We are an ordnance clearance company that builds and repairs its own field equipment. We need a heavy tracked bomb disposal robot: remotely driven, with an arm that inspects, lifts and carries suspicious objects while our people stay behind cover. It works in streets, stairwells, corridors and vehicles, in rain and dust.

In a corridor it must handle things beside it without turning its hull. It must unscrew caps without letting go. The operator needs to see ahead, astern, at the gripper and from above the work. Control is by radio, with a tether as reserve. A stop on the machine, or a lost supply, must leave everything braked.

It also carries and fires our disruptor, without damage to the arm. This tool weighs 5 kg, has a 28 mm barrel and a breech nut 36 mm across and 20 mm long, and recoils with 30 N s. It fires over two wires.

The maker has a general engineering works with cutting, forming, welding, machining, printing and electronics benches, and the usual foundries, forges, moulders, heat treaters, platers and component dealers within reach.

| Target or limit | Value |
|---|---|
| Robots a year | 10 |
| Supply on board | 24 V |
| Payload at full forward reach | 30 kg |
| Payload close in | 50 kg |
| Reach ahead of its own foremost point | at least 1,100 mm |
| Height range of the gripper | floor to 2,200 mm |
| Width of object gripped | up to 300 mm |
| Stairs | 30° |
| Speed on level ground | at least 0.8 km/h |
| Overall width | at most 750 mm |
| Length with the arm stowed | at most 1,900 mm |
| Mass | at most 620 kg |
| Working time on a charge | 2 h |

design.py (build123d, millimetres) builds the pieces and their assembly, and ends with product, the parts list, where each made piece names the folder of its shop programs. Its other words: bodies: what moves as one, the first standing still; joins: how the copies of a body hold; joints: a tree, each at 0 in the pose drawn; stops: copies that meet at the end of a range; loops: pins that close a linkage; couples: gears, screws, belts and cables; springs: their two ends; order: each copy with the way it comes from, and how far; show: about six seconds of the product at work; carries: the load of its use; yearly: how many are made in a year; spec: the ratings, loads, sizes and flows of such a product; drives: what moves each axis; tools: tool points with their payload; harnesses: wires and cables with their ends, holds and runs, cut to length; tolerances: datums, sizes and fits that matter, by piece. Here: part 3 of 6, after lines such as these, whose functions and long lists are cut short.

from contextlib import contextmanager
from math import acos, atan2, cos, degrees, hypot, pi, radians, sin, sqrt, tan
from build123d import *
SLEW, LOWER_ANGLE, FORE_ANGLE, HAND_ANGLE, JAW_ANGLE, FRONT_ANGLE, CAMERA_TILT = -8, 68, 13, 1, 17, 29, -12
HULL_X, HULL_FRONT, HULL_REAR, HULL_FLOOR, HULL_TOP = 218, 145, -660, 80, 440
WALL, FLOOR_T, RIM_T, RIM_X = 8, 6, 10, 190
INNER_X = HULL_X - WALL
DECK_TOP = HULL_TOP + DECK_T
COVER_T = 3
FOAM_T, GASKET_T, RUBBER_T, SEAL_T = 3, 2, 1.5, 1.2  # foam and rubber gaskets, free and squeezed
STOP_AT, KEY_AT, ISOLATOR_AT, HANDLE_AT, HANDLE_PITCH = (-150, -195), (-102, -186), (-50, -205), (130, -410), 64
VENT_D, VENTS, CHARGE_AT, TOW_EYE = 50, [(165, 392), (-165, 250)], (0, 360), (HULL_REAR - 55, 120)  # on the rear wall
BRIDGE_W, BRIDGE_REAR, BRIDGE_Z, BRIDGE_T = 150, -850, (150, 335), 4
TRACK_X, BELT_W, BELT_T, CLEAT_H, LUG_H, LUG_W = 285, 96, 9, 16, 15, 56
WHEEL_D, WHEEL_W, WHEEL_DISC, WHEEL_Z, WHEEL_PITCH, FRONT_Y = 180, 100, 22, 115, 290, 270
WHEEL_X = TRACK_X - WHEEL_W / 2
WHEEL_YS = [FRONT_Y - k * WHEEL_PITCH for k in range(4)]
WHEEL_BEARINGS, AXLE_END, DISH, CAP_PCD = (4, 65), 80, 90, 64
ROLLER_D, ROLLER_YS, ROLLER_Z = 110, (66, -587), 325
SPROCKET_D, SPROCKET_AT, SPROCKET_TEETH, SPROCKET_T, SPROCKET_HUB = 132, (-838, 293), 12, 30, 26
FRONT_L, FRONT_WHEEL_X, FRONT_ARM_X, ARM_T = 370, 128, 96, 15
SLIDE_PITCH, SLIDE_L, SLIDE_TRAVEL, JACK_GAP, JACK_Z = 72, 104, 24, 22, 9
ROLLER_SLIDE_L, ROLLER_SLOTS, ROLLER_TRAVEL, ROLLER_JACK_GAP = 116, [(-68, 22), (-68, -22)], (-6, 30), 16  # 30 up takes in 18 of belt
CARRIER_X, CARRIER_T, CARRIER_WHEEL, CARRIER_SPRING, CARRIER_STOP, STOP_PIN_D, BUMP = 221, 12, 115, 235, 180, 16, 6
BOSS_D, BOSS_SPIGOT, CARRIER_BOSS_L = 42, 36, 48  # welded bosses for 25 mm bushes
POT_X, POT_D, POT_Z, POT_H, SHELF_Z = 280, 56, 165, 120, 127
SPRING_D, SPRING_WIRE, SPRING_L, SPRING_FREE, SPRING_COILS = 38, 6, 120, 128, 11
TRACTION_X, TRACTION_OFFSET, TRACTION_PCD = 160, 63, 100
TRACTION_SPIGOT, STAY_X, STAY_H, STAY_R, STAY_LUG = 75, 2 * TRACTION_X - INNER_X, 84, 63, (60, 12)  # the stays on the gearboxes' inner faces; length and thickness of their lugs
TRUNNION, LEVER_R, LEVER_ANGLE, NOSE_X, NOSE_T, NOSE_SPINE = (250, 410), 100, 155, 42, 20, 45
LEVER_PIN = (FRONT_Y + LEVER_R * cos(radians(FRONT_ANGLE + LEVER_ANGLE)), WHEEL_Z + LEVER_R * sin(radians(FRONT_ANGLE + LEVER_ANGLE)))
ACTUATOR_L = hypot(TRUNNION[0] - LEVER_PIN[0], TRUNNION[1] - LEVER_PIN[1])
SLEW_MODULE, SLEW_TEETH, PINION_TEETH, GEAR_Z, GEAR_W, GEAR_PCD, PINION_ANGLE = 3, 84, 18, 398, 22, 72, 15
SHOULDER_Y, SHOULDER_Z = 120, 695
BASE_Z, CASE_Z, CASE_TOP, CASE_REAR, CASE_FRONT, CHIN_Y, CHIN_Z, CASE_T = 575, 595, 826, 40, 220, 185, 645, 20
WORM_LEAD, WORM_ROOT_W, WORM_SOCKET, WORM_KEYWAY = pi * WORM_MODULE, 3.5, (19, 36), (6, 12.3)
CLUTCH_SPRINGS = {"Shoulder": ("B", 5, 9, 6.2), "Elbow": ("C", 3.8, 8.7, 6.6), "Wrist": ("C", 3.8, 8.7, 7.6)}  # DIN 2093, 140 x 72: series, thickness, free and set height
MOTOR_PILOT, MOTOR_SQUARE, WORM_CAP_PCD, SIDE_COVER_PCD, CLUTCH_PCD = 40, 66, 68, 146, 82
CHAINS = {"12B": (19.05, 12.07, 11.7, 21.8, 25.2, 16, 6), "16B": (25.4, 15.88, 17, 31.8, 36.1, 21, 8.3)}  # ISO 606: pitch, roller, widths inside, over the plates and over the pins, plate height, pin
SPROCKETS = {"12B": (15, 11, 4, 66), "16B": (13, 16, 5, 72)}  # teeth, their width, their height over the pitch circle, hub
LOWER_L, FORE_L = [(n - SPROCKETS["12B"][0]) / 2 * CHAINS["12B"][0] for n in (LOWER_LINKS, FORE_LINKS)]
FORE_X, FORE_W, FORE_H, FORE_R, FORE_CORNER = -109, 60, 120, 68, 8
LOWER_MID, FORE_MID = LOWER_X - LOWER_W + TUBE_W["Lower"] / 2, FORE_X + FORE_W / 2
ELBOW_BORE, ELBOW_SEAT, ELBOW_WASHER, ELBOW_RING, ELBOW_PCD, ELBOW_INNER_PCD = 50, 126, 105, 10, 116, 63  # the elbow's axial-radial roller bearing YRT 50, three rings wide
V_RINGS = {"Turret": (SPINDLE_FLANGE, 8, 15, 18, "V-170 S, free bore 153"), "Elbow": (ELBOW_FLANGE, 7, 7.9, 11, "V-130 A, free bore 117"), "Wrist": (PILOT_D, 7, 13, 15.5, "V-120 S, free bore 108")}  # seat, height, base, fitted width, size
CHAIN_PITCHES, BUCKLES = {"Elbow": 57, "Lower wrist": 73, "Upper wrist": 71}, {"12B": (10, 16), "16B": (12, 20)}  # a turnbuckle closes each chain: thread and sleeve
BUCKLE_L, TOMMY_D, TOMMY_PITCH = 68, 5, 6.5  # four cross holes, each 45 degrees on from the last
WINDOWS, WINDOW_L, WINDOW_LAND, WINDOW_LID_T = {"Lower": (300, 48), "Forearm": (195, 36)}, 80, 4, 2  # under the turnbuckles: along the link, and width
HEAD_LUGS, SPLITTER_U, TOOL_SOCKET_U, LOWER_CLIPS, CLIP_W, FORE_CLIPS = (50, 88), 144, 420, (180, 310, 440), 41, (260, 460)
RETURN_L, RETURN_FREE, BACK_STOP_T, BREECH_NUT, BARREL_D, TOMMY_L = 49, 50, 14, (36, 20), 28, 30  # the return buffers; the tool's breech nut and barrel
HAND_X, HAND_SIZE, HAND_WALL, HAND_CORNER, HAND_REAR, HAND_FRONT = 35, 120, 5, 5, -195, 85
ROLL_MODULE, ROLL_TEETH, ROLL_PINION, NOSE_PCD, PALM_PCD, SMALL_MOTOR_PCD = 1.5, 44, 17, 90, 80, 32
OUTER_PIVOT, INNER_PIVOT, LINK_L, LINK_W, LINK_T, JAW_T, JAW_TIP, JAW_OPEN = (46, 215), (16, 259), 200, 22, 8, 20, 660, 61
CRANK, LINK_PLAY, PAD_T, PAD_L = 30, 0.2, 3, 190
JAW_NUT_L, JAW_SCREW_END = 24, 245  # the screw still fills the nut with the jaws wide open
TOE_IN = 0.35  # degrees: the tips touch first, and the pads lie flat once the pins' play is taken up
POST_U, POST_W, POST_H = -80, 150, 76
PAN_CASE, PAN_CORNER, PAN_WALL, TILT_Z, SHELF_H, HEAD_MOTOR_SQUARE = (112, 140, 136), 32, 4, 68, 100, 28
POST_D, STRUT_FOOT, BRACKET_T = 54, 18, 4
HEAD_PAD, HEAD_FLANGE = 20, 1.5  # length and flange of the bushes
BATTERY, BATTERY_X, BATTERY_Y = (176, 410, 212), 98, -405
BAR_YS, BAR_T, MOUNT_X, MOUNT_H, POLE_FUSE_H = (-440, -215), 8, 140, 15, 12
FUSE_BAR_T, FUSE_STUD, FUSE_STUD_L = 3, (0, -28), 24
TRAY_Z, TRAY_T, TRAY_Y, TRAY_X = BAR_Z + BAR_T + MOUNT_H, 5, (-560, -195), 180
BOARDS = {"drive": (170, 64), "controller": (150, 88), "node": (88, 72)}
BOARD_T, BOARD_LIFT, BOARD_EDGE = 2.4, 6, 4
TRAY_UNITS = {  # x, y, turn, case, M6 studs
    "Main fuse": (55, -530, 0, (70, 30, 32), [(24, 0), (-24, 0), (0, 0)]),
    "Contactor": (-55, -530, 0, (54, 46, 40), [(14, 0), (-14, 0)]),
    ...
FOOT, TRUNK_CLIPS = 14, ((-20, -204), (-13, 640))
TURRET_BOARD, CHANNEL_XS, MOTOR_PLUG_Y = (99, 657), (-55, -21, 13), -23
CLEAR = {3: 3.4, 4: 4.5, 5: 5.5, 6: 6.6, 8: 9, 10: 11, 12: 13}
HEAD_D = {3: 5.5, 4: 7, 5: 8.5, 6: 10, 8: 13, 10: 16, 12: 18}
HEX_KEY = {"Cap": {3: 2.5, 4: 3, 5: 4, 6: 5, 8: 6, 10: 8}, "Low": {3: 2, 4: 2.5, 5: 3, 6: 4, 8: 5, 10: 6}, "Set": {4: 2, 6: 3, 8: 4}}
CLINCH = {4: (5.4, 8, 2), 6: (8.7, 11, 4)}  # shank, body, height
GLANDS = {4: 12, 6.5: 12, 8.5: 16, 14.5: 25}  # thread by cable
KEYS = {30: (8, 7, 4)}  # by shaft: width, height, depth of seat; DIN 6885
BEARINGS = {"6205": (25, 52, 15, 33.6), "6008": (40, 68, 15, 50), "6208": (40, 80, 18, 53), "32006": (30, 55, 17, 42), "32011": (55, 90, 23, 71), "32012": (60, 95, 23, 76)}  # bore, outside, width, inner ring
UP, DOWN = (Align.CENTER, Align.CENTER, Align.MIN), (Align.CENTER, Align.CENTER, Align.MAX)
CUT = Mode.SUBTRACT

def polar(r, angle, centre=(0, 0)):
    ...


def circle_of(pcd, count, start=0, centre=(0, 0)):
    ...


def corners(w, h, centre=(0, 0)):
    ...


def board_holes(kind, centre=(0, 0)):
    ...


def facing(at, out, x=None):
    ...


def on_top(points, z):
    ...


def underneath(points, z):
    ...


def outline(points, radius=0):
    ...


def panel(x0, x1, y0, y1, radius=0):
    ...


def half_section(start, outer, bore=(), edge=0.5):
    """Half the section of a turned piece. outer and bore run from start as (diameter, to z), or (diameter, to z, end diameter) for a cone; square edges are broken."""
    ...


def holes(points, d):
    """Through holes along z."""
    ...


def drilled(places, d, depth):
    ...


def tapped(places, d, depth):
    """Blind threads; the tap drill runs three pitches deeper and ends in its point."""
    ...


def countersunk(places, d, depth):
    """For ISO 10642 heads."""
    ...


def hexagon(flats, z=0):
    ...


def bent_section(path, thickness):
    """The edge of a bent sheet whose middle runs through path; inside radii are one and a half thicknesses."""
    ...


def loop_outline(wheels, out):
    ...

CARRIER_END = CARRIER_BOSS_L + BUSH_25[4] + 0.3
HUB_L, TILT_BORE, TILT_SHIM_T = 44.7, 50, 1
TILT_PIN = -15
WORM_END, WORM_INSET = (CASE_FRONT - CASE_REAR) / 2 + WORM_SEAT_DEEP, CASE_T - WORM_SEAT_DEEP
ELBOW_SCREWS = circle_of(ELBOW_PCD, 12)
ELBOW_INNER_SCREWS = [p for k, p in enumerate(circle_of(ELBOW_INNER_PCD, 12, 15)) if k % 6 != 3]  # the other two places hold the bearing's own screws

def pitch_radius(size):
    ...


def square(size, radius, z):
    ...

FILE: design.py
# ======== Gripper: y runs from the wrist axis toward the tips
def make_palm():
    a, b = OUTER_PIVOT[0] + 12, INNER_PIVOT[1] + 13
    with BuildPart() as palm:
        with Locations((0, 164, 0)):
            Box(76, 14, 76, align=(Align.CENTER, Align.MIN, Align.CENTER))
        with BuildSketch() as fork:
            Polygon((-38, 170), (38, 170), (38, 182), (a, 202), (a, 230), (26, b), (-26, b), (-a, 230), (-a, 202), (-38, 182), align=None)
            fillet(fork.vertices().filter_by_position(Axis.Y, 180, b), 10)
            with Locations((0, OUTER_PIVOT[1])):
                RectangleRounded(44.2, 64, 5.5, mode=CUT)  # the nut's guide
        extrude(amount=JAW_T / 2, both=True)
        holes([(s * x, y) for s in (1, -1) for x, y in (OUTER_PIVOT, INNER_PIVOT)], 12)
        drilled([facing((0, 164, 0), (0, -1, 0))], 25, 22)
        drilled([facing((x, 164, z), (0, -1, 0)) for x, z in circle_of(PALM_PCD, 4, 45)], CLEAR[8], 14)
    return palm.part


NUT_PINS = [(s * (OUTER_PIVOT[0] - CRANK), 0) for s in (1, -1)]


def make_jaw_nut():
    with BuildPart() as nut:
        extrude(panel(-22, 22, -JAW_NUT_L / 2, JAW_NUT_L / 2, 3), JAW_T / 2, both=True)
        drilled([facing((0, JAW_NUT_L / 2, 0), (0, 1, 0))], 14, JAW_NUT_L)
        holes(NUT_PINS, 8)
        drilled([facing((x, JAW_NUT_L / 2, 0), (0, 1, 0)) for x, _ in NUT_PINS], 4, JAW_NUT_L / 2 - 2)
    return nut.part


def make_jaw_link():
    with BuildPart() as link:
        with BuildSketch():
            SlotCenterPoint((0, LINK_L / 2), (0, LINK_L), LINK_W)
        extrude(amount=LINK_T)
        holes([(0, 0), (0, LINK_L)], 10)
    return link.part


def make_jaw_crank():
    angle, far = 180 + JAW_OPEN / 2, CRANK / cos(radians(JAW_OPEN / 2))
    with BuildPart() as crank:
        with BuildSketch():
            SlotCenterPoint((0, LINK_L / 2), (0, LINK_L), LINK_W)
            SlotCenterPoint(polar(far / 2, angle), polar(far, angle), LINK_W - 2)
            SlotCenterPoint(polar((CRANK + far) / 2, angle), polar(far + 0.3, angle), 8.2, mode=CUT)  # the nut's pin runs here
        extrude(amount=LINK_T)
        holes([(0, 0), (0, LINK_L)], 10)
    return crank.part


def make_link_pin():
    half = JAW_T / 2 + LINK_PLAY
    with BuildPart() as pin:
        revolve(half_section(-half - LINK_T, [(10.04, -half), (11.95, half), (10.04, half + LINK_T)], edge=0.3), Axis.Z)
        tapped([Pos(0, 0, half + LINK_T), *underneath([(0, 0)], -half - LINK_T)], 5, 11)
    return pin.part


JAW_BACK = Vector(30, INNER_PIVOT[1] + 40), Vector(14, JAW_TIP - LINK_L)
JAW_SLOPE = (JAW_BACK[1] - JAW_BACK[0]).normalized()
TIP_SCREWS = [facing(JAW_BACK[1] - JAW_SLOPE * u + Vector(0, 0, JAW_T / 2), (JAW_SLOPE.Y, -JAW_SLOPE.X, 0)) for u in (20, 75)]  # hold probes and hooks


def make_jaw():
    (xo, yo), (_, yi), tip = OUTER_PIVOT, INNER_PIVOT, JAW_TIP - LINK_L
    with BuildPart() as jaw:
        extrude(outline([(xo - 8, yo - 13), (xo + 13, yo - 13), (xo + 13, yo + 14), *((p.X, p.Y) for p in JAW_BACK), (PAD_T, tip), (PAD_T + (tip - yi + 10) * tan(radians(TOE_IN)), yi - 10)], 4), JAW_T)
        holes([OUTER_PIVOT, INNER_PIVOT], 12)
        tapped(TIP_SCREWS, 4, 7.5)
    return jaw.part


def make_jaw_pad():
    with BuildPart() as pad:
        extrude(panel(-PAD_L, 0, -JAW_T / 2, JAW_T / 2, 2), PAD_T)
    return pad.part


# ======== Camera head
def make_camera_strut():
    with BuildPart() as strut:
        extrude(outline([(10, FORE_R), (100, FORE_R), (100, FORE_R + STRUT_FOOT), (32, FORE_R + STRUT_FOOT), (POST_U + 30, POST_W), (POST_U - 26, POST_W), (POST_U - 26, POST_W - 16), (POST_U + 22, POST_W - 16)], 3), 20)
        drilled([facing((u, FORE_R + STRUT_FOOT, 10), (0, 1, 0)) for u in HEAD_LUGS], CLEAR[8], STRUT_FOOT)
        drilled([facing((POST_U + s * 13, POST_W, 10), (0, 1, 0)) for s in (1, -1)], CLEAR[6], 16)
    return strut.part


HEAD_JOURNAL = [(POST_D, -1), (34, 0), (24.95, HEAD_PAD)]
BRACKET_SCREWS = circle_of(40, 4, 45)


def make_camera_post():
    with BuildPart() as post:
        revolve(half_section(-POST_H, HEAD_JOURNAL, [(0, -24.4), (0, -22, 8), (8, HEAD_PAD)]), Axis.Z)
        drilled([facing((POST_D / 2, 0, -8), (1, 0, 0))], 6, POST_D / 2 - 2)
        tapped(underneath(circle_of(26, 2, 90), -POST_H), 6, 16)
    return post.part


def make_tilt_boss():
    with BuildPart() as boss:
        revolve(half_section(-15, HEAD_JOURNAL, [(8, HEAD_PAD)]), Axis.Z)
        drilled([facing((POST_D / 2, 0, -8), (1, 0, 0))], 6, POST_D / 2 - 2)
        holes(BRACKET_SCREWS, 5)
    return boss.part


PAN_SEAT = Rot(180, 0, 0) * Rot(0, 0, -90)
TILT_SEAT = facing((-PAN_CASE[0] / 2, 0, TILT_Z), (-1, 0, 0), (0, 0, 1))
PAN_SPLIT, PAN_LID_SCREWS, HEAD_BOARD = 36, corners(106, 102, (0, PAN_CASE[2] / 2)), (-4, 0, 84)


def pan_shell():
    w, l, h = PAN_CASE
    with BuildPart() as shell:
        extrude(Plane.YZ * panel(-l / 2, l / 2, 0, h, PAN_CORNER), w / 2, both=True)
        fillet(shell.faces().filter_by(Axis.X).edges(), 10)
        with BuildPart(mode=CUT) as room:
            extrude(Plane.YZ * panel(PAN_WALL - l / 2, l / 2 - PAN_WALL, PAN_WALL, h - PAN_WALL, PAN_CORNER - PAN_WALL), w / 2 - PAN_WALL, both=True)
            fillet(room.faces().filter_by(Axis.X).edges(), 10 - PAN_WALL)
        with Locations(*[facing((PAN_SPLIT - 18, y, z), (1, 0, 0)) for y, z in PAN_LID_SCREWS]):
            Cylinder(8, 35, align=UP)
    return shell.part


def make_pan_case():
    shell = pan_shell()
    with BuildPart() as case:
        add(shell)
        split(bisect_by=Plane.YZ.offset(PAN_SPLIT), keep=Keep.BOTTOM)
        for seat in (PAN_SEAT, TILT_SEAT):  # pads for the two gearmotors
            with Locations(seat * Pos(0, 0, -2)):
                Box(42, 42, HEAD_PAD - 2, align=DOWN)
            drilled([seat], 28, HEAD_PAD)
            countersunk([seat * Pos(p) for p in corners(HEAD_MOTOR_SQUARE, HEAD_MOTOR_SQUARE)], 4, HEAD_PAD)
        bosses = [facing((HEAD_BOARD[0], y, z), (1, 0, 0)) for y, z in board_holes("node", HEAD_BOARD[1:])]
        with Locations(*bosses):
            Cylinder(4, HEAD_BOARD[0] + PAN_CASE[0] / 2 - 2, align=DOWN)
        drilled(bosses + [facing((PAN_SPLIT, y, z), (1, 0, 0)) for y, z in PAN_LID_SCREWS], 2.3, 13)
        with Locations(*PAN_GLANDS.values()):
            Cylinder(10, 7, align=DOWN)
        drilled(PAN_GLANDS.values(), 12.4, 7)
    return case.part


PAN_GLANDS = {"head": facing((-34, 25, -1), (0, 0, -1)), "camera": facing((-34, *polar(PAN_CORNER + 1, 225, (PAN_CORNER - PAN_CASE[1] / 2, PAN_CORNER))), (0, -1, -1))}


def make_pan_gasket():
    _, l, h = PAN_CASE
    with BuildPart() as gasket:
        extrude(panel(-l / 2, l / 2, 0, h, PAN_CORNER), RUBBER_T)
        extrude(panel(PAN_WALL - l / 2, l / 2 - PAN_WALL, PAN_WALL, h - PAN_WALL, PAN_CORNER - PAN_WALL), RUBBER_T, mode=CUT)
        with Locations(*PAN_LID_SCREWS):
            Cylinder(8, RUBBER_T, align=UP)
        holes(PAN_LID_SCREWS, CLEAR[3])
    return gasket.part


def make_pan_lid():
    shell = pan_shell()
    with BuildPart() as lid:
        add(shell)
        split(bisect_by=Plane.YZ.offset(PAN_SPLIT + SEAL_T), keep=Keep.TOP)
        places = [facing((PAN_CASE[0] / 2, y, z), (1, 0, 0)) for y, z in PAN_LID_SCREWS]
        drilled(places, CLEAR[3], 20)
        drilled(places, 8, 16)
    return lid.part


BRACKET_PATH = [(-BRACKET_T / 2, -26), (-BRACKET_T / 2, SHELF_H - BRACKET_T / 2), (112, SHELF_H - BRACKET_T / 2)]
CAMERA_X, LAMP_X = 32, 92


def make_camera_bracket():
    with BuildPart() as bracket:
        extrude(bent_section(BRACKET_PATH, BRACKET_T), POST_D / 2, both=True)
        drilled([facing((0, y, z), (1, 0, 0)) for y, z in BRACKET_SCREWS], CLEAR[5], BRACKET_T)
        drilled([facing((x, SHELF_H, z), (0, 1, 0)) for x in (CAMERA_X, LAMP_X) for z in (14, -14)], CLEAR[5], BRACKET_T)
    return bracket.part


# ======== Boards
def bare_board(kind, pegs=()):
    w, h = BOARDS[kind]
    with BuildPart() as board:
        Box(w, h, BOARD_T, align=UP)
        holes(board_holes(kind), 3.2)
        for peg in pegs:
            holes([peg], 3)
    return board.part


def make_drive_board():
    return bare_board("drive", [(x + s * 8, MOTOR_PLUG_Y - 2.3) for x in CHANNEL_XS for s in (1, -1)])


def make_controller_board():
    return bare_board("controller")


def make_node_board():
    return bare_board("node")


# ======== Bought parts
def make_screw(kind, d, length):
    with BuildPart() as screw:
        Cylinder(d / 2, length, align=DOWN)
        chamfer(screw.edges().sort_by(Axis.Z)[0], min(0.6, 0.12 * d))
        top = {"Cap": d, "Button": 0.55 * d}.get(kind, 0)
        if kind == "Cap":
            Cylinder(HEAD_D[d] / 2, d, align=UP)
            chamfer(screw.edges().sort_by(Axis.Z)[-1], d / 10)
        elif kind == "Button":
            wide = d * (1.9 if d < 6 else 1.75)
            revolve(half_section(0, [(wide, 0.15 * top), (wide, 0.4 * top, 0.9 * wide), (0.9 * wide, top, 0.5 * wide)], edge=0), Axis.Z)
        elif kind == "Countersunk":
            Cone(d / 2, 1.12 * d, 0.62 * d, align=DOWN)
        if kind == "Hexagon":
            extrude(hexagon(HEAD_D[d]), {6: 4, 8: 5.3, 10: 6.4, 12: 7.5}[d])
        else:
            extrude(hexagon(HEX_KEY.get(kind, HEX_KEY["Low"])[d], top), -0.45 * d, mode=CUT)
    return screw.part


def make_tapping_screw():
    with BuildPart() as screw:
        revolve(half_section(-13, [(1, -11, 2.9), (2.9, 0), (5.6, 1.2), (5.6, 2.2, 4)], edge=0), Axis.Z)
        with Locations(Pos(0, 0, 2.2), Pos(0, 0, 2.2) * Rot(0, 0, 90)):
            Box(3, 0.7, 1.5, align=DOWN, mode=CUT)
    return screw.part


def make_ring(bore, outside, width):
    """Washers, spacers, linings, plain bushes and the rings of bearings."""
    with BuildPart() as ring:
        revolve(half_section(0, [(outside, width)], [(bore, width)], 0.3 if width > 4 else 0), Axis.Z)
    return ring.part


def race(size, gap):
    """Where a bearing's two rings part: a cone in those with tapered rollers."""
    _, _, width, split = BEARINGS[size]
    taper = 4 * size.startswith("3")
    return [(split + gap - taper, width, split + gap + taper)]


def make_inner_ring(size):
    bore, _, width, _ = BEARINGS[size]
    with BuildPart() as ring:
        revolve(half_section(0, race(size, 0), [(bore, width)], 0.3), Axis.Z)
    return ring.part


def make_outer_ring(size):
    _, outside, width, _ = BEARINGS[size]
    with BuildPart() as ring:
        revolve(half_section(0, [(outside, width)], race(size, 0.1), 0.3), Axis.Z)
    return ring.part


def make_dowel(d, length):
    with BuildPart() as pin:
        revolve(half_section(0, [(d + 0.01, length)], edge=d / 10), Axis.Z)  # m6
    return pin.part


def make_flanged_bush(bore, outside, length, flange, thick):
    with BuildPart() as bush:
        revolve(half_section(thick - length, [(outside, 0), (flange, thick)], [(bore + 0.06, thick)], 0.3), Axis.Z)
    return bush.part


def make_nut(d, flats, height):
    with BuildPart() as nut:
        extrude(hexagon(flats), height)
        Hole(d / 2)
    return nut.part


def make_lock_nut(size):
    d, _, outside, height, _ = LOCK_NUTS[size]
    with BuildPart() as nut:
        revolve(half_section(0, [(outside - 9, 2.5, outside), (outside, height)], [(d, height)], 0), Axis.Z)
        with PolarLocations(outside / 2, 4, 45):
            Box(5, 6, height, align=UP, mode=CUT)
    return nut.part


def make_key(d, length):
    w, h, _ = KEYS[d]
    with BuildPart() as key:
        with BuildSketch(Plane.YZ):
            SlotOverall(length, w, rotation=90)
        extrude(amount=h)
    return key.part


def make_clutch_spring(name):
    """As set; its inner edge bears on the cone, its outer one on the nut."""
    _, thick, _, height = CLUTCH_SPRINGS[name]
    with BuildPart() as spring:
        revolve(Plane.XZ * outline([(36, 0), (38, 0), (70, height - thick), (70, height), (68, height), (36, thick)]), Axis.Z)
    return spring.part


def make_spring_pin(d, length):
    """As it sits in its hole."""
    with BuildPart() as pin:
        revolve(half_section(0, [(d, length)], [(0.6 * d, length)], d / 20), Axis.Z)
        Box(d, d / 10, length, align=(Align.MIN, Align.CENTER, Align.MIN), mode=CUT)
    return pin.part


def make_clinch_nut(d):
    shank, body, height = CLINCH[d]
    with BuildPart() as nut:
        revolve(half_section(-0.9, [(shank, 0), (body, height)], [(d, height)], 0), Axis.Z)
    return nut.part

def roller_track(pitch, width, gap):
    """The V that the crossed rollers run in."""
    h = 0.4 * width * cos(pi / 4)
    return [(pitch + gap, width / 2 - h), (pitch + max(gap, 0), width / 2, pitch + max(gap, 0) + 2 * h), (pitch + max(gap, 0) + 2 * h, width / 2 + h, pitch + max(gap, 0)), (pitch + gap, width)]


def make_crossed_outer(split, outside, width, pcd, count, screw):
    with BuildPart() as ring:
        revolve(half_section(0, [(outside, width)], roller_track(split, width, 0.5), 0), Axis.Z)
        chamfer(ring.edges().filter_by(GeomType.CIRCLE).group_by(SortBy.RADIUS)[-1], width / 20)
        holes(circle_of(pcd, count), CLEAR[screw])
        drilled(on_top(circle_of(pcd, count), width), HEAD_D[screw] + 1, round(1.08 * screw, 1))
    return ring.part


def make_crossed_inner(bore, split, width, pcd, count, screw):
    with BuildPart() as ring:
        revolve(half_section(0, roller_track(split, width, -0.5), [(bore, width)], 0), Axis.Z)
        chamfer(ring.edges().filter_by(GeomType.CIRCLE).group_by(SortBy.RADIUS)[0], width / 20)
        holes(circle_of(pcd, count), screw)
    return ring.part


def make_elbow_bearing_outer():
    with BuildPart() as ring:
        revolve(half_section(0, [(ELBOW_SEAT, ELBOW_RING)], [(78.1, ELBOW_RING)]), Axis.Z)
        holes(ELBOW_SCREWS, CLEAR[5])
    return ring.part


def make_elbow_bearing_inner():
    """With its three rows of rollers: one in the outer ring's bore, and one on each of its faces."""
    with BuildPart() as ring:
        revolve(half_section(-ELBOW_RING, [(ELBOW_WASHER, -0.05), (78, ELBOW_RING + 0.05), (ELBOW_WASHER, 2 * ELBOW_RING)], [(ELBOW_BORE, 2 * ELBOW_RING)]), Axis.Z)
        holes(ELBOW_INNER_SCREWS, CLEAR[5])
    return ring.part


def make_v_ring(joint):
    """Stretched on its seat, with its back on z = 0 and its lip bent by the face that it runs on."""
    seat, high, base, fitted, _ = V_RINGS[joint]
    grip = 0.011 * seat  # a part of its stretch is drawn into the seat
    section = [(-grip, 0), (high - 3, 0), (high, base - 2), (2, base - 2), (high, fitted - 1), (high - 0.6, fitted + 0.1), (0, base - 0.5), (-grip, base - 2.5)]
    with BuildPart() as ring:
        revolve(Plane.XZ * Pos(seat / 2, 0) * outline(section), Axis.Z)
    return ring.part


def make_chain(name, size, link, length, angle):
    """Its far sprocket has a roller at that angle. The turnbuckle, which takes in or lets out 10, lies over the link's window; a 5 mm bar turns it, and wire locks it."""
    (pitch, roller, inside, plates, pins, high, pin), (thread, sleeve) = CHAINS[size], BUCKLES[size]
    r, wrap = pitch_radius(size), SPROCKETS[size][0] * pitch / 2
    wheels, half = [((length, 0), r), ((0, 0), r)], length + wrap - CHAIN_PITCHES[name] * pitch / 2

    def along(s):
        """From the root end of the lower strand."""
        lap, s = divmod(s, length + wrap)
        x, y = (s, -r) if s < length else polar(r, 180 * (s - length) / wrap - 90, (length, 0))
        return (length - x, -y) if lap == 1 else (x, y)

    seated = length + wrap * (angle + 90) / 180
    first = seated - pitch * round((seated - half - WINDOWS[link][0]) / pitch)
    buckle = facing((first - half, -r, 0), (1, 0, 0), (0, 0, 1))
    with BuildPart() as chain:
        for z in (inside / 2, -plates / 2):  # each row of link plates is one band
            extrude(Pos(0, 0, z) * loop_outline(wheels, high / 2), (plates - inside) / 2)
            extrude(Pos(0, 0, z) * loop_outline(wheels, -high / 2), (plates - inside) / 2, mode=CUT)
        with Locations(*[along(first + k * pitch) for k in range(CHAIN_PITCHES[name] + 1)]):
            Cylinder(roller / 2, inside + 0.2)
            Cylinder(pin / 2, pins)
        with Locations(buckle):
            Box(pins, 2 * high, 2 * half - high, mode=CUT)
            Cylinder(thread / 2, 2 * half)
            Cylinder(sleeve / 2, BUCKLE_L)
            with Locations((0, 0, half - 8), (0, 0, 8 - half)):
                Box(inside + 3, high - 1, 18)  # anchor bolts' heads
        drilled([buckle * Rot(0, 0, 45 * k) * facing((sleeve / 2, 0, (k - 1.5) * TOMMY_PITCH), (1, 0, 0)) for k in range(4)], TOMMY_D, sleeve)
    return chain.part


def rating_plate(axis, r, z0, z1, angle, width):
    """On a round case whose axis is that place's z."""
    revolve(axis * Rot(0, 0, angle - degrees(width / r) / 2) * (Plane.XZ * panel(r - 1, r + 0.8, z0, z1)), Axis(axis.position, axis.z_axis.direction), degrees(width / r))


def make_traction_gearmotor():
    """z is the output's axis from the mounting face; the motor stands along y."""
    mid = TRACTION_X - INNER_X
    with BuildPart() as case:
        extrude(Pos(0, 0, 2 * mid + 4) * panel(-68, 112, -68, 76, 14), -2 * mid - 8)
        revolve(half_section(2 * mid - 6, [(TRACTION_SPIGOT, 2 * mid), (120, 0), (TRACTION_SPIGOT, 6)], [(40.1, 6)]), Axis.Z)
        upright = facing((TRACTION_OFFSET, 0, mid), (0, 1, 0), (1, 0, 0))
        revolve(upright * half_section(70, [(84, 108), (136, 120), (126, 150), (130, 158), (128, 398), (132, 412), (132, 417, 120)], edge=1), Axis(upright.position, (0, 1, 0)))
        with Locations(*[upright * Pos(*p, 417) for p in circle_of(90, 4, 45)]):
            Cylinder(5, 3, align=UP)  # tie bolts
        for angle in (50, -50):
            rating_plate(upright, 64, 245, 310, angle, 45)
        tapped(on_top(circle_of(TRACTION_PCD, 4, 45), 0) + underneath(circle_of(TRACTION_PCD, 4, 45), 2 * mid), 8, 16)
    return case.part


def make_traction_output():
    middle = TRACK_X - INNER_X
    end = middle + SPROCKET_HUB - 0.5
    with BuildPart() as shaft:
        revolve(half_section(2 * (TRACTION_X - INNER_X) - 4, [(40, middle - SPROCKET_HUB), (29.98, end)]), Axis.Z)
        with Locations((14, 0, middle)):
            Box(8, 8, 48)
        tapped([Pos(0, 0, end)], 10, 24)
    return shaft.part


def make_actuator_case():
    """z is the trunnions' axis; the rod leaves along -y and the motor along x."""
    with BuildPart() as case:
        extrude(panel(-42, 42, -48, 48, 16), 38, both=True)
        revolve(facing((0, 14, 0), (1, 0, 0)) * half_section(40, [(70, 48), (100, 58), (94, 215), (98, 232), (98, 236, 88)], edge=1), Axis((0, 14, 0), (1, 0, 0)))
        rating_plate(facing((0, 14, 0), (1, 0, 0), (0, 0, -1)), 47, 172, 210, 0, 80)
        with Locations(Rot(90, 0, 0)):
            Cylinder(24, 158, align=UP)
        drilled([facing((0, -158, 0), (0, -1, 0))], 30.1, 200)
        tapped([Pos(0, 0, 38), *underneath([(0, 0)], -38)], 12, 15)
    return case.part


def make_actuator_rod():
    with BuildPart() as rod:
        extrude(Pos(0, 0, -26) * panel(-17, 17, -17, 56, 12), 43)
        with Locations(facing((0, 50, 0), (0, 1, 0))):
            Cylinder(15, 200, align=UP)
        Box(40, 92, 16, mode=CUT)
        drilled([Pos(0, 0, 17)], 16, 10)
        holes([(0, 0)], 12)
    return rod.part


def make_shoulder_screw():
    with BuildPart() as screw:
        revolve(half_section(-13, [(12, 0), (15.96, 25), (24, 36)]), Axis.Z)
        extrude(hexagon(8, 36), -6, mode=CUT)
    return screw.part


def make_slew_gearbox():
    with BuildPart() as case:
        extrude(panel(-36, 40, -46, 46, 22), 108)
        fillet(case.edges().group_by(Axis.Z)[-1], 16)
        Cylinder(20, 6, align=DOWN)
        drilled(underneath([(0, 0)], -6), 28.1, 50)
        tapped(underneath(circle_of(66, 4, 45), 0), 8, 18)
    return case.part


def make_slew_motor():
    with BuildPart() as motor:
        revolve(half_section(0, [(44, 50), (80, 58), (76, 126), (82, 168), (82, 174, 70), (24, 177)], [(0, 170), (14, 177)], 1), Axis.Z)
        with Locations((-48, 0, 150)):
            Box(36, 56, 40)  # terminal box
    return motor.part


def make_slew_output():
    top = GEAR_Z + GEAR_W + 3 - DECK_TOP
    end = top - GEAR_W - 5.5
    with BuildPart() as shaft:
        revolve(half_section(end, [(21.98, top), (28, 44)]), Axis.Z)
        with Locations((10.5, 0, (top + end) / 2)):
            Box(6, 6, 24)
        tapped(underneath([(0, 0)], end), 8, 18)
    return shaft.part


def make_arm_gearmotor():
    """Flange, planetary gearhead, motor and brake in a row, with the terminal box below."""
    with BuildPart() as case:
        extrude(square(80, 6, 0), 8)
        holes([(0, 0)], MOTOR_PILOT)
        revolve(half_section(-3, [(MOTOR_PILOT - 0.04, 0), (76, 62), (80, 70), (74, 140), (80, 184), (80, 190, 68), (24, 193)], [(25.1, 20), (0, 186), (14, 193)], 1), Axis.Z)
        extrude(Pos(0, 0, 100) * panel(-21, 21, -80, -30, 4), 80)
        drilled([Pos(0, -60, 180)], 14, 2)
        drilled(on_top(corners(MOTOR_SQUARE, MOTOR_SQUARE), 8), CLEAR[6], 8)
    return case.part


def make_arm_output():
    with BuildPart() as shaft:
        revolve(half_section(-41, [(WORM_SOCKET[0] - 0.02, 0.2 - WORM_INSET), (25, 20)]), Axis.Z)
        with Locations((9.1, 0, -23)):
            Box(6, 6, 30)
    return shaft.part


def make_hand_gearmotor():
    with BuildPart() as case:
        revolve(half_section(-118, [(36, -104), (40, -58), (42, 0), (22, 2)], [(0, -12), (10.1, 2)]), Axis.Z)
        tapped(on_top(circle_of(SMALL_MOTOR_PCD, 4), 0), 4, 8)
    return case.part


def make_hand_output(length):
    with BuildPart() as shaft:
        revolve(half_section(-12, [(9.98, length)]), Axis.Z)
        with Locations((4.7, 0, length - 7)):
            Box(3, 3, 12)
    return shaft.part


def make_head_gearmotor():
    with BuildPart() as case:
        extrude(panel(-20, 28, -20, 20, 4), -26)
        with Locations(facing((28, 4, -13), (1, 0, 0))):
            Cylinder(12.2, 30, align=UP)
        drilled([Pos()], 8.1, 20)
        tapped(on_top(corners(HEAD_MOTOR_SQUARE, HEAD_MOTOR_SQUARE), 0), 4, 10)
    return case.part


def make_head_output():
    with BuildPart() as shaft:
        revolve(half_section(-20, [(7.98, 35)]), Axis.Z)
        with Locations((5, 0, 22)):
            Box(4, 8, 14, align=UP, mode=CUT)
    return shaft.part


def make_battery():
    w, l, h = BATTERY
    with BuildPart() as battery:
        extrude(panel(-w / 2, w / 2, -l / 2, l / 2, 8), h)
        with Locations(*on_top(BATTERY_POSTS, h)):
            Cylinder(9, 5, align=UP)
        tapped(on_top(BATTERY_POSTS, h + 5), 8, 14)
        with Locations((0, -110, h), (0, 110, h)):  # lifting handles, sunk in the lid
            Box(110, 60, 22, align=DOWN, mode=CUT)
            Box(110, 14, 8, align=DOWN)
    return battery.part


BATTERY_POSTS = [(55, -180), (-55, -180)]


def make_pole_fuse_holder():
    """A copper bar on the pole. Its stud is moulded into the insulating foot and clears the bar, so the only way from bar to cable is through the fuse."""
    with BuildPart() as holder:
        extrude(panel(-12, 12, FUSE_STUD[1] - 12, 11, 4), FUSE_BAR_T)
        holes([(0, 0)], 8.4)
        holes([FUSE_STUD], 12)
        with Locations(FUSE_STUD):
            Box(26, 26, 5, align=DOWN)
            Cylinder(4, FUSE_BAR_T + FUSE_STUD_L, align=UP)
    return holder.part


def make_footed_unit(length, width, height, pitch, studs=()):
    """A bought case on a foot with two screw holes, and its M6 terminal studs."""
    with BuildPart() as unit:
        extrude(panel(-pitch / 2 - 6, pitch / 2 + 6, -min(width, 60) / 2, min(width, 60) / 2, 3), 3)
        extrude(panel(-length / 2, length / 2, -width / 2, width / 2, min(4, width / 3)), height)
        holes(circle_of(pitch, 2), CLEAR[4])
        for x, y in studs:
            with Locations((x, y, height)):
                Cylinder(7, 4, align=UP)
                Cylinder(3, 16, align=UP)
    return unit.part


def make_tray_unit(name):
    *_, case, studs = TRAY_UNITS[name]
    return make_footed_unit(*case, case[0] + FOOT, studs)


def make_small_camera():
    """Looks along y, with a ring of LEDs round its lens."""
    with BuildPart() as camera:
        extrude(panel(-34, 34, -10, 10, 4), 3)
        extrude(Plane.XZ * panel(-20, 20, 1, 42, 8), 28, both=True)
        revolve(facing((0, 0, 22), (0, 1, 0)) * half_section(27, [(36, 44)], [(0, 39), (14, 41), (30, 44)]), Axis((0, 0, 22), (0, 1, 0)))
        holes(circle_of(56, 2), CLEAR[4])
    return camera.part


def make_main_camera():
    with BuildPart() as camera:
        extrude(Plane.XZ.offset(80) * panel(-29, 29, 0, 54, 8), -165)
        extrude(Plane.XZ.offset(72) * panel(-32, 32, 24, 60, 10), -175)  # sun shield
        extrude(Plane.XZ.offset(-85) * panel(-29, 29, 0, 57, 8), -20, mode=CUT)
        drilled([facing((0, 85, 27), (0, 1, 0))], 40, 4)
        tapped(underneath(circle_of(28, 2, 90), 0), 5, 9)
    return camera.part


def make_head_lamp():
    with BuildPart() as lamp:
        extrude(panel(-9, 9, -22, 60, 3), 16)
        revolve(facing((0, 0, 22), (0, 1, 0)) * half_section(30, [(22, 45, 38), (38, 92), (42, 100)], [(0, 96), (34, 100)]), Axis((0, 0, 22), (0, 1, 0)))
        tapped(underneath(circle_of(28, 2, 90), 0), 5, 9)
    return lamp.part


def make_aerial(length, d):
    with BuildPart() as aerial:
        revolve(half_section(-14, [(12, 0), (22, 12), (16, 30, d + 2), (d, length / 2), (d, length, 3)]), Axis.Z)
    return aerial.part


def make_stop_button():
    with BuildPart() as button:
        revolve(half_section(-45, [(20, -14), (22, 0), (30, 10), (20, 20), (40, 28), (40, 34, 26)]), Axis.Z)
    return button.part


def make_arming_switch():
    with BuildPart() as switch:
        revolve(half_section(-40, [(20, -14), (22, 0), (29, 5), (29, 8, 24), (16, 11)]), Axis.Z)
        with Locations((0, 0, 11)):
            Box(2, 8, 8, align=DOWN, mode=CUT)
    return switch.part


def make_charging_socket():
    with BuildPart() as socket:
        revolve(half_section(-22, [(20, -18), (22, 0), (28, 3), (25, 16)]), Axis.Z)
    return socket.part


def make_vent():
    """Its hood opens toward -y, which is down."""
    with BuildPart() as vent:
        revolve(half_section(-16, [(VENT_D, 0), (66, 30), (66, 34, 58)], [(VENT_D - 4, 3), (60, 30), (0, 34)]), Axis.Z)
        with Locations((0, -30, 3)):
            Box(52, 40, 27, align=UP, mode=CUT)
    return vent.part


def make_grease_nipple():
    with BuildPart() as nipple:
        revolve(half_section(-5.5, [(6, 3), (4.5, 6), (4.5, 7.5, 6.5), (6.5, 10, 4)], edge=0), Axis.Z)
        extrude(hexagon(7), 3)
        Hole(1)
    return nipple.part


def make_isolator():
    with BuildPart() as switch:
        revolve(half_section(-34, [(50, -COVER_T), (22, 14), (12, 24)]), Axis.Z)
        with Locations((0, 0, 20)):
            Box(20, 6, 12, align=UP)
        with Locations(*[facing((x, 0, -20), (0, -1, 0)) for x in (12, -12)]):
            Cylinder(7, 28, align=UP)
            Cylinder(3, 40, align=UP)
    return switch.part


def make_handle():
    with BuildPart() as handle:
        extrude(Plane.YZ * panel(-HANDLE_PITCH / 2 - 7, HANDLE_PITCH / 2 + 7, -12, 32, 8), 8, both=True)
        extrude(Plane.YZ * panel(7 - HANDLE_PITCH / 2, HANDLE_PITCH / 2 - 7, -20, 20, 4), 8, both=True, mode=CUT)
        split(bisect_by=Plane.XY)
        tapped(underneath(circle_of(HANDLE_PITCH, 2, 90), 0), 5, 11)
    return handle.part


def make_tether_eye():
    with BuildPart() as eye:
        revolve(half_section(-20, [(12, 0), (30, 8, 22)]), Axis.Z)
        with Locations(Pos(0, 0, 28) * Rot(90, 0, 0)):
            Torus(21, 6)
    return eye.part


def make_rubber_mount():
    with BuildPart() as mount:
        revolve(half_section(-7, [(6, 0), (20, MOUNT_H)], [(0, MOUNT_H - 9), (6, MOUNT_H)], 0), Axis.Z)
    return mount.part


def make_grommet(hole, bore, wall):
    with BuildPart() as grommet:
        revolve(half_section(-wall - 2, [(hole + 2, -wall), (hole, 0), (hole + 5, 2.5)], [(bore, 2.5)]), Axis.Z)
    return grommet.part


def make_gland(cable):
    d = GLANDS[cable]
    with BuildPart() as gland:
        revolve(half_section(-10, [(d, 14), (d + 2, 18, cable + 2)], edge=0), Axis.Z)
        for z, high in ((0, 3), (7, 7)):
            extrude(hexagon(d + 3, z), high)
        Hole(cable / 2)
    return gland.part


CLIP_REACH = 13


def make_cable_clip(d):
    """The cable runs along y, beside the screw."""
    with BuildPart() as clip:
        extrude(panel(-6, CLIP_REACH, -6, 6, 2), 2)
        with Locations(Pos(CLIP_REACH, 0, d / 2 + 2.1) * Rot(90, 0, 0)):
            Cylinder(d / 2 + 2, 12)
            Cylinder(d / 2, 12, mode=CUT)
        holes([(0, 0)], 4.3)
    return clip.part


def make_tie_mount():
    """The cable runs along y, over the bridge."""
    with BuildPart() as mount:
        extrude(panel(-10, 10, -10, 10, 2), 1.5)
        Box(6, 8, 5, align=UP)
        with Locations((0, 0, 1.5)):
            Box(6, 4.5, 2, align=UP, mode=CUT)
    return mount.part


def make_tommy_screw():
    with BuildPart() as screw:
        revolve(half_section(-TOMMY_L, [(8, 0), (16, 6), (11, 62)]), Axis.Z)
        with Locations(Pos(0, 0, 52) * Rot(90, 0, 0)):
            Cylinder(2.5, 70)
    return screw.part


# ======== Assembly: each copy's place, body, joins and step
# Screws go in with threadlocker; turret deck, port cover, shoulder housing, driver box, head covers, window lids, camera strut, both ends of the hand, aerial stands and handle lie on flange sealant. Neither is drawn
# Worms, wheels and clutch cones are packed with NLGI 1 polyglycol gear grease, and topped up by the nipples in the lid. All boards are conformally coated.
# The screws in the rings of the turret's, elbow's and wrist's bearings are of class A4-80. The V-rings' lips run in grease.
# Bushes and spring pins are drawn at the size that they have once pressed in
# The controller ends each axis's travel by its encoder, and sets and reads the grip by the jaw motor's current.
# A two-axis tilt sensor on the controller board limits the loaded arm's reach downhill, and stops the tracks when the hull leans too far for it.
PLACES, BODIES, JOINS, STEPS, SCREWS, HOLDS, AXLES = {}, {"hull": []}, [], [[]], {}, {}, {}
JOINTS, COUPLES, DRIVES, STOPS, LOOPS, SPRINGS = [], [], [], [], [], []
X, Y, Z = Vector(1, 0, 0), Vector(0, 1, 0), Vector(0, 0, 1)
FLIP = Rot(180, 0, 0)


def point(frame, *at):
    return [round(v, 3) for v in (frame * Pos(*at)).position]


def way(frame, direction=Z):
    return [round(v, 6) for v in (frame * Pos(direction)).position - frame.position]


def across(x, y=0, z=0, side=1):
    """A place whose z points to the right (1) or left (-1), and whose x points forward."""
    return facing((x, y, z), (side, 0, 0), (0, 1, 0))


def rearward(y, x=0, z=0):
    return facing((x, y, z), (0, -1, 0), (1, 0, 0))


def forward(y, x=0, z=0):
    return facing((x, y, z), (0, 1, 0), (1, 0, 0))


def up(z):
    return Pos(0, 0, z)


def copy(piece, place, body, **joins):
    PLACES.setdefault(piece, []).append(place)
    name = f"{piece}-{len(PLACES[piece])}"
    BODIES.setdefault(body, []).append(name)
    JOINS.extend([name, other, how] for how, others in joins.items() for other in ([others] if isinstance(others, str) else others))
    return name


def put(names, direction, travel=150):
    STEPS[-1].append({"put": list(names), **({"from": list(direction), "travel": travel} if travel else {"path": direction})})


def bring(names, place, come, travel):
    """They come from that direction of their own frame, or along a list of moves."""
    if isinstance(come, list):
        put(names, [way(place, move) for move in come], None)
    else:
        put(names, way(place, come), travel)


def fit(piece, place, body, come=Z, travel=150, **joins):
    """One copy as a step of its own."""
    name = copy(piece, place, body, **joins)
    bring([name], place, come, travel)
    return name


@contextmanager
def aside(name, direction, travel=400):
    STEPS.append([])
    yield
    steps = STEPS.pop()
    STEPS[-1].append({"group": name, "steps": steps})
    put(["@" + name], direction, travel)


def screws(kind, d, length, frame, points, body, room=5):
    piece = f"{kind} screw M{d}x{length}"
    SCREWS[piece] = kind, d, length
    names = [copy(piece, frame * (p if isinstance(p, Location) else Pos(*p)), body) for p in points]
    put(names, way(PLACES[piece][-1]), length + room)
    return names


def screw(kind, d, length, place, body):
    return screws(kind, d, length, place, [(0, 0)], body)[0]


def bearing(size, place, inner_body, outer_body, housing, come=Z, travel=45):
    rings = copy(f"Bearing {size} inner", place, inner_body), copy(f"Bearing {size} outer", place, outer_body, press=housing)
    put(rings, way(place, come), travel)
    return rings[0]


def key(d, length, shaft, middle, body, come=X, travel=10, **joins):
    w, h, seat = KEYS[d]
    return fit(f"Key {w}x{h}x{length}", shaft * Pos(d / 2 - seat, 0, middle), body, come, travel, **joins)


def dowels(piece, frame, points, body, into):
    put([copy(piece, frame * Pos(*p), body, press=into) for p in points], way(frame), 30)


def stub_axle(wheel, place, body, plate):
    AXLES[wheel] = fit("Stub axle", place, body, weld=plate)


def end_washer(place, body, length=20):
    fit("Sprocket washer", place, body)
    screw("Cap", 10, length, place * up(5), body)


def hinge(name, on, moves, frame, span=None, axis=Z, **more):
    JOINTS.append({"name": name, "type": "hinge", "on": on, "moves": moves, "at": point(frame), "axis": way(frame, axis), **({"range": list(span)} if span else {}), **more})


def drive(joint, by, rated, peak, speed, **more):
    DRIVES.append({"joint": joint, "by": list(by), "rated": rated, "peak": peak, "speed": speed, "brake": True, **more})


def unit(case, output, place, fixed, moving, turn=0, come=Z, travel=60):
    pair = copy(case, place, fixed), copy(output, place * Rot(0, 0, turn), moving)
    bring(pair, place, come, travel)
    return pair


def board(kind, frame, body):
    put([copy("Board spacer", frame * Pos(*p), body) for p in board_holes(kind)], way(frame), 20)
    fit(f"{kind.capitalize()} board", frame * up(BOARD_LIFT), body)
    screws("Cap", 3, 16 if kind == "node" else 12, frame * up(BOARD_LIFT + BOARD_T), board_holes(kind), body)


def footed(piece, place, pitch, body, length=8):
    fit(piece, place, body, travel=60)
    screws("Cap", 4, length, place * up(3), circle_of(pitch, 2), body)


def clip(name, d, place, body, room=5):
    HOLDS[name] = {"by": fit(f"Cable clip {d}", place, body, travel=15 + room), "at": point(place, CLIP_REACH, 0, d / 2 + 2.1), "along": way(place, Y)}
    screws("Button", 4, 6, place * up(2), [(0, 0)], body, room)


def tie(name, d, place, on, come=Z):
    HOLDS[name] = {"tie": fit("Tie mount", place, "hull", come, 15, glue=on), "at": point(place, 0, 0, 5.2 + d / 2), "along": way(place, Y)}


def grommet(name, piece, place, body):
    HOLDS[name] = {"by": fit(piece, place, body, travel=20), "at": point(place, 0, 0, -2), "along": way(place)}


def gland(name, cable, place, body):
    HOLDS[name] = {"by": fit(f"Gland {cable}", place, body, travel=15), "at": point(place, 0, 0, 10), "along": way(place)}


SIDES = {1: "right", -1: "left"}
FRONT, FRONT_RANGE = Pos(0, FRONT_Y, WHEEL_Z) * Rot(FRONT_ANGLE, 0, 0), (-30 - FRONT_ANGLE, 60 - FRONT_ANGLE)
ACTUATOR = across(0, *TRUNNION) * Rot(0, 0, degrees(atan2(LEVER_PIN[0] - TRUNNION[0], TRUNNION[1] - LEVER_PIN[1])))
ELBOW_RANGE, WRIST_RANGE = [a + LOWER_ANGLE - FORE_ANGLE for a in (-165, 55)], [a + FORE_ANGLE - HAND_ANGLE for a in (-110, 110)]
TURRET = Rot(0, 0, SLEW)
SHOULDER = TURRET * Pos(0, SHOULDER_Y, SHOULDER_Z)
LOWER = SHOULDER * Rot(LOWER_ANGLE, 0, 0)
ELBOW = LOWER * Pos(0, LOWER_L) * Rot(-LOWER_ANGLE, 0, 0)
FORE = ELBOW * Rot(FORE_ANGLE, 0, 0)
WRIST = FORE * Pos(0, FORE_L) * Rot(HAND_ANGLE - FORE_ANGLE, 0, 0)
GRIPPER = WRIST * Pos(HAND_X, 0)
HAND = GRIPPER * forward(0)
POST = FORE * Pos(FORE_MID, POST_U, POST_W + POST_H)
PAN = POST * up(HEAD_FLANGE)
TILT = PAN * Pos(-PAN_CASE[0] / 2 - HEAD_FLANGE - 15, 0, TILT_Z) * Rot(CAMERA_TILT, 0, 0)
BOX = TURRET * rearward(CASE_REAR - CASE_T)
TRAY_TOP = TRAY_Z + TRAY_T


def weld_hull():
    """MAG fillet welds throughout; the nose cheeks are bored in line afterwards."""
    floor = fit("Hull floor", up(HULL_FLOOR), "hull")
    frame = fit("Battery frame", Pos(0, BATTERY_Y, HULL_FLOOR + FLOOR_T), "hull", weld=floor)
    for y in BAR_YS:
        fit("Battery post", Pos(0, y, HULL_FLOOR + FLOOR_T), "hull", weld=frame)
    front = fit("Front wall", rearward(HULL_FRONT), "hull", -Z, weld=floor)
    rear = fit("Rear wall", rearward(HULL_REAR + WALL), "hull", weld=floor)
    plates = {s: fit(f"{SIDES[s].capitalize()} side", across(s * (HULL_X - WALL / 2) - WALL / 2), "hull", s * Z, weld=[floor, front, rear]) for s in SIDES}
    fit("Hull rim", up(HULL_TOP - RIM_T), "hull", weld=[*plates.values(), rear])
    fit("Tow lug", across(-ARM_T / 2), "hull", -X, weld=rear)
    rib = fit("Bridge rib", across(30), "hull", -X, weld=rear)
    fit("Rear bridge", across(0), "hull", -X, 250, weld=[rear, rib])
    for s, plate in plates.items():
        x = s * (NOSE_X + NOSE_T / 2) - NOSE_T / 2
        fit("Nose cheek", across(x, FRONT_Y, WHEEL_Z), "hull", X, weld=front)
        fit("Stay lug", across(s * STAY_X, *SPROCKET_AT, s), "hull", -X, weld=rear)
        for wheel, y, z in (("wheel 4", WHEEL_YS[3], WHEEL_Z), ("roller 2", ROLLER_YS[1], ROLLER_Z)):
            pad = fit("Axle pad", across(s * HULL_X, y, z, s), "hull", weld=plate)
            stub_axle(f"{SIDES[s]} {wheel}", across(s * WHEEL_X, y, z, s), "hull", pad)
        fit("Jack lug", facing((s * HULL_X, ROLLER_YS[0], ROLLER_Z - ROLLER_SLIDE_L - ROLLER_JACK_GAP), s * X, Z), "hull", weld=plate)
        for y in WHEEL_YS[1:3]:
            pot_y = y + CARRIER_WHEEL - CARRIER_SPRING
            fit("Carrier pin", across(s * HULL_X, y + CARRIER_WHEEL, WHEEL_Z, s), "hull", weld=plate)
            fit("Stop pin", across(s * INNER_X, y + CARRIER_WHEEL - CARRIER_STOP, WHEEL_Z, s), "hull", [Z * -80, Y * s * 400], weld=plate)
            web = fit("Pot web", facing((0, pot_y, 0), -s * Y, s * X) * up(-CARRIER_T / 2), "hull", X, weld=plate)
            fit("Spring pot", Pos(s * POT_X, pot_y, POT_Z), "hull", s * X, weld=web)
    eye = rearward(BRIDGE_REAR - BRIDGE_T / 2, -30, 275)
    fit("Tether eye", eye, "hull")
    fit("Thin nut M12", eye * up(-BRIDGE_T) * FLIP, "hull", travel=25)


def mount_vents():
    """A low and a high one let the batteries' gas out."""
    for piece, nut, at in (*(("Vent", "Vent nut", at) for at in VENTS), ("Charging socket", "Panel nut", CHARGE_AT)):
        fit(piece, rearward(HULL_REAR, *at), "hull", travel=25)
        put([copy(nut, rearward(HULL_REAR + WALL, *at) * FLIP, "hull")], [[0, 40, 0], [-at[0], 40, 0], [0, 0, 400]], None)


def close_hub(place, on, body):
    fit("Axle washer", place * up(AXLE_END), on)
    screw("Hexagon", 12, 25, place * up(AXLE_END + 6), on)
    if "roller" not in body:
        fit("Hub cap", place * up(DISH), body)
        screws("Cap", 5, 14, place * up(DISH + 5), circle_of(CAP_PCD, 6), body)


def mount_wheel(piece, place, on, body):
    with aside(body, way(place), 200):
        wheel = fit(piece, place, body)
        for z, come in zip(WHEEL_BEARINGS, (-Z, Z)):
            JOINS.append([bearing("6205", place * up(z), on, body, wheel, come), AXLES[body], "press"])
    close_hub(place, on, body)
    hinge(body, on, body, Pos(place.position), axis=-X)
    return wheel


def jack_screw(name, place, foot, gap, length, body):
    with aside(f"{name} jack screw", way(place, -X), length - 15):
        screw("Hexagon", 6, length, place * facing((-foot - length, 0, JACK_Z), -X), body)
        fit("Nut M6", place * facing((-foot - gap - 8, 0, JACK_Z), -X, Y), body, -Z, 45)


def weld_slide(piece, wheel, place, body):
    with aside(f"{wheel} slide", way(place), 150):
        stub_axle(wheel, place * up(ARM_T + 2), body, fit(piece, place, body))


def mount_nose_slide(wheel, place, body):
    weld_slide("Tension slide", wheel, place, body)
    screws("Cap", 10, 30, place * up(-ARM_T) * FLIP, circle_of(SLIDE_PITCH, 2), body, 60)
    jack_screw(wheel, place, SLIDE_L / 2, JACK_GAP, 50, body)


def mount_roller_slide(s):
    place, roller = facing((s * HULL_X, ROLLER_YS[0], ROLLER_Z), s * X, Z), f"{SIDES[s]} roller 1"
    weld_slide("Roller slide", roller, place, "hull")
    put([copy("Disc spring", place * Pos(*p, ARM_T), "hull") for p in ROLLER_SLOTS], way(place))
    screws("Cap", 8, 25, place * up(ARM_T + 2), ROLLER_SLOTS, "hull")
    jack_screw(roller, place, ROLLER_SLIDE_L, ROLLER_JACK_GAP, 60, "hull")


def mount_carriers():
    for k, (s, y) in enumerate((s, y) for s in SIDES for y in WHEEL_YS[1:3]):
        body, pivot = f"{SIDES[s]} carrier {k % 2 + 1}", y + CARRIER_WHEEL
        place = across(s * CARRIER_X, pivot, WHEEL_Z, s)
        seat = Pos(s * POT_X, pivot - CARRIER_SPRING, SHELF_Z)
        fit("Thin nut M12", seat * up(POT_Z + POT_H - SHELF_Z), "hull")
        screw("Hexagon", 12, 35, seat * up(SPRING_L + 14 + 35), "hull")
        fit("Spring seat", seat * up(SPRING_L + 8) * FLIP, "hull")
        spring = fit("Wheel spring", seat * up(4), "hull", -Z)
        with aside(body, s * X, 150):
            carrier = fit("Wheel carrier", across(s * (CARRIER_X + CARRIER_T / 2) - CARRIER_T / 2, pivot, WHEEL_Z), body)
            fit("Spring shelf", seat * up(-CARRIER_T) * Rot(0, 0, 90 - 90 * s), body, X, weld=carrier)
            boss = fit("Carrier boss", place, body, weld=carrier)
            stub_axle(f"{SIDES[s]} wheel {k % 2 + 2}", across(s * WHEEL_X, y, WHEEL_Z, s), body, carrier)
            fit("Spring seat", seat, body)
            for end in (place * FLIP, place * up(CARRIER_BOSS_L)):
                fit("Carrier bush", end, body, press=boss)
        fit("Washer M8", place * up(CARRIER_END), "hull")
        screw("Cap", 8, 16, place * up(CARRIER_END + 4), "hull")
        hinge(body, "hull", body, Pos(place.position), (0, BUMP), -X)
        STOPS.extend({"joint": body, "at": at, "between": [carrier, f"Stop pin-{k + 1}"]} for at in (0, BUMP))
        SPRINGS.append({"copy": spring, "from": [body, point(seat, 0, 0, 4)], "to": ["hull", point(seat, 0, 0, 4 + SPRING_L)]})


def mount_front_frame():
    body, shaft = "front frame", FRONT * across(0)
    pin = facing((0, -35, TILT_PIN), Y)
    for k, s in enumerate(SIDES):
        fit("Tilt bush", across(s * (NOSE_X + NOSE_T), FRONT_Y, WHEEL_Z, s), "hull", travel=40, press=f"Nose cheek-{k + 1}")
    with aside("tilt lever", Y):
        hub = fit("Tilt hub", shaft * up(-ARM_T / 2), body)
        fit("Tilt lever", shaft * up(-ARM_T / 2) * Rot(0, 0, LEVER_ANGLE), body, weld=hub)
    fit("Tilt shaft", shaft, body, travel=700)
    fit("Tilt pin", shaft * up(-ARM_T / 2) * pin, body, travel=80, press=hub)
    for s in SIDES:
        place = FRONT * across(s * FRONT_ARM_X, side=s)
        fit("Tilt shim", place * up(ARM_T - HUB_L - TILT_SHIM_T), body, travel=300)  # picked to leave 0.3 of end play
        with aside(f"{SIDES[s]} front arm", s * X):
            hub = fit("Tilt hub", place, body)
            arm = fit("Front arm", place, body, weld=hub)
            fit("Jack lug", place * Pos(FRONT_L - SLIDE_L / 2 - JACK_GAP, 0, ARM_T), body, weld=arm)
            mount_nose_slide(f"{SIDES[s]} nose wheel", place * Pos(FRONT_L, 0, ARM_T), body)
        fit("Tilt pin", place * pin, body, travel=80, press=hub)
    hinge("front tracks", "hull", body, shaft, FRONT_RANGE)
    eye = ACTUATOR * Pos(0, -ACTUATOR_L)
    pair = copy("Tilt actuator", ACTUATOR, "actuator"), copy("Tilt actuator rod", eye, "actuator rod")
    put(pair, way(ACTUATOR, Y), 420)
    for place in (ACTUATOR * up(38), ACTUATOR * FLIP * up(38)):
        fit("Shoulder screw", place, "actuator", travel=45)
    fit("Shoulder screw", eye * up(-8), "actuator rod", travel=45)
    hinge("actuator swing", "hull", "actuator", ACTUATOR)
    hinge("actuator stroke", "actuator", "actuator rod", eye, axis=-Y, type="slide")
    LOOPS.append({"between": ["actuator rod", body], "at": point(eye), "axis": [1, 0, 0]})
    drive("front tracks", pair, 850, 1200, 8)  # 850 N m at the ends of the stroke, 1200 in its middle; the brake is the actuator's self-locking screw
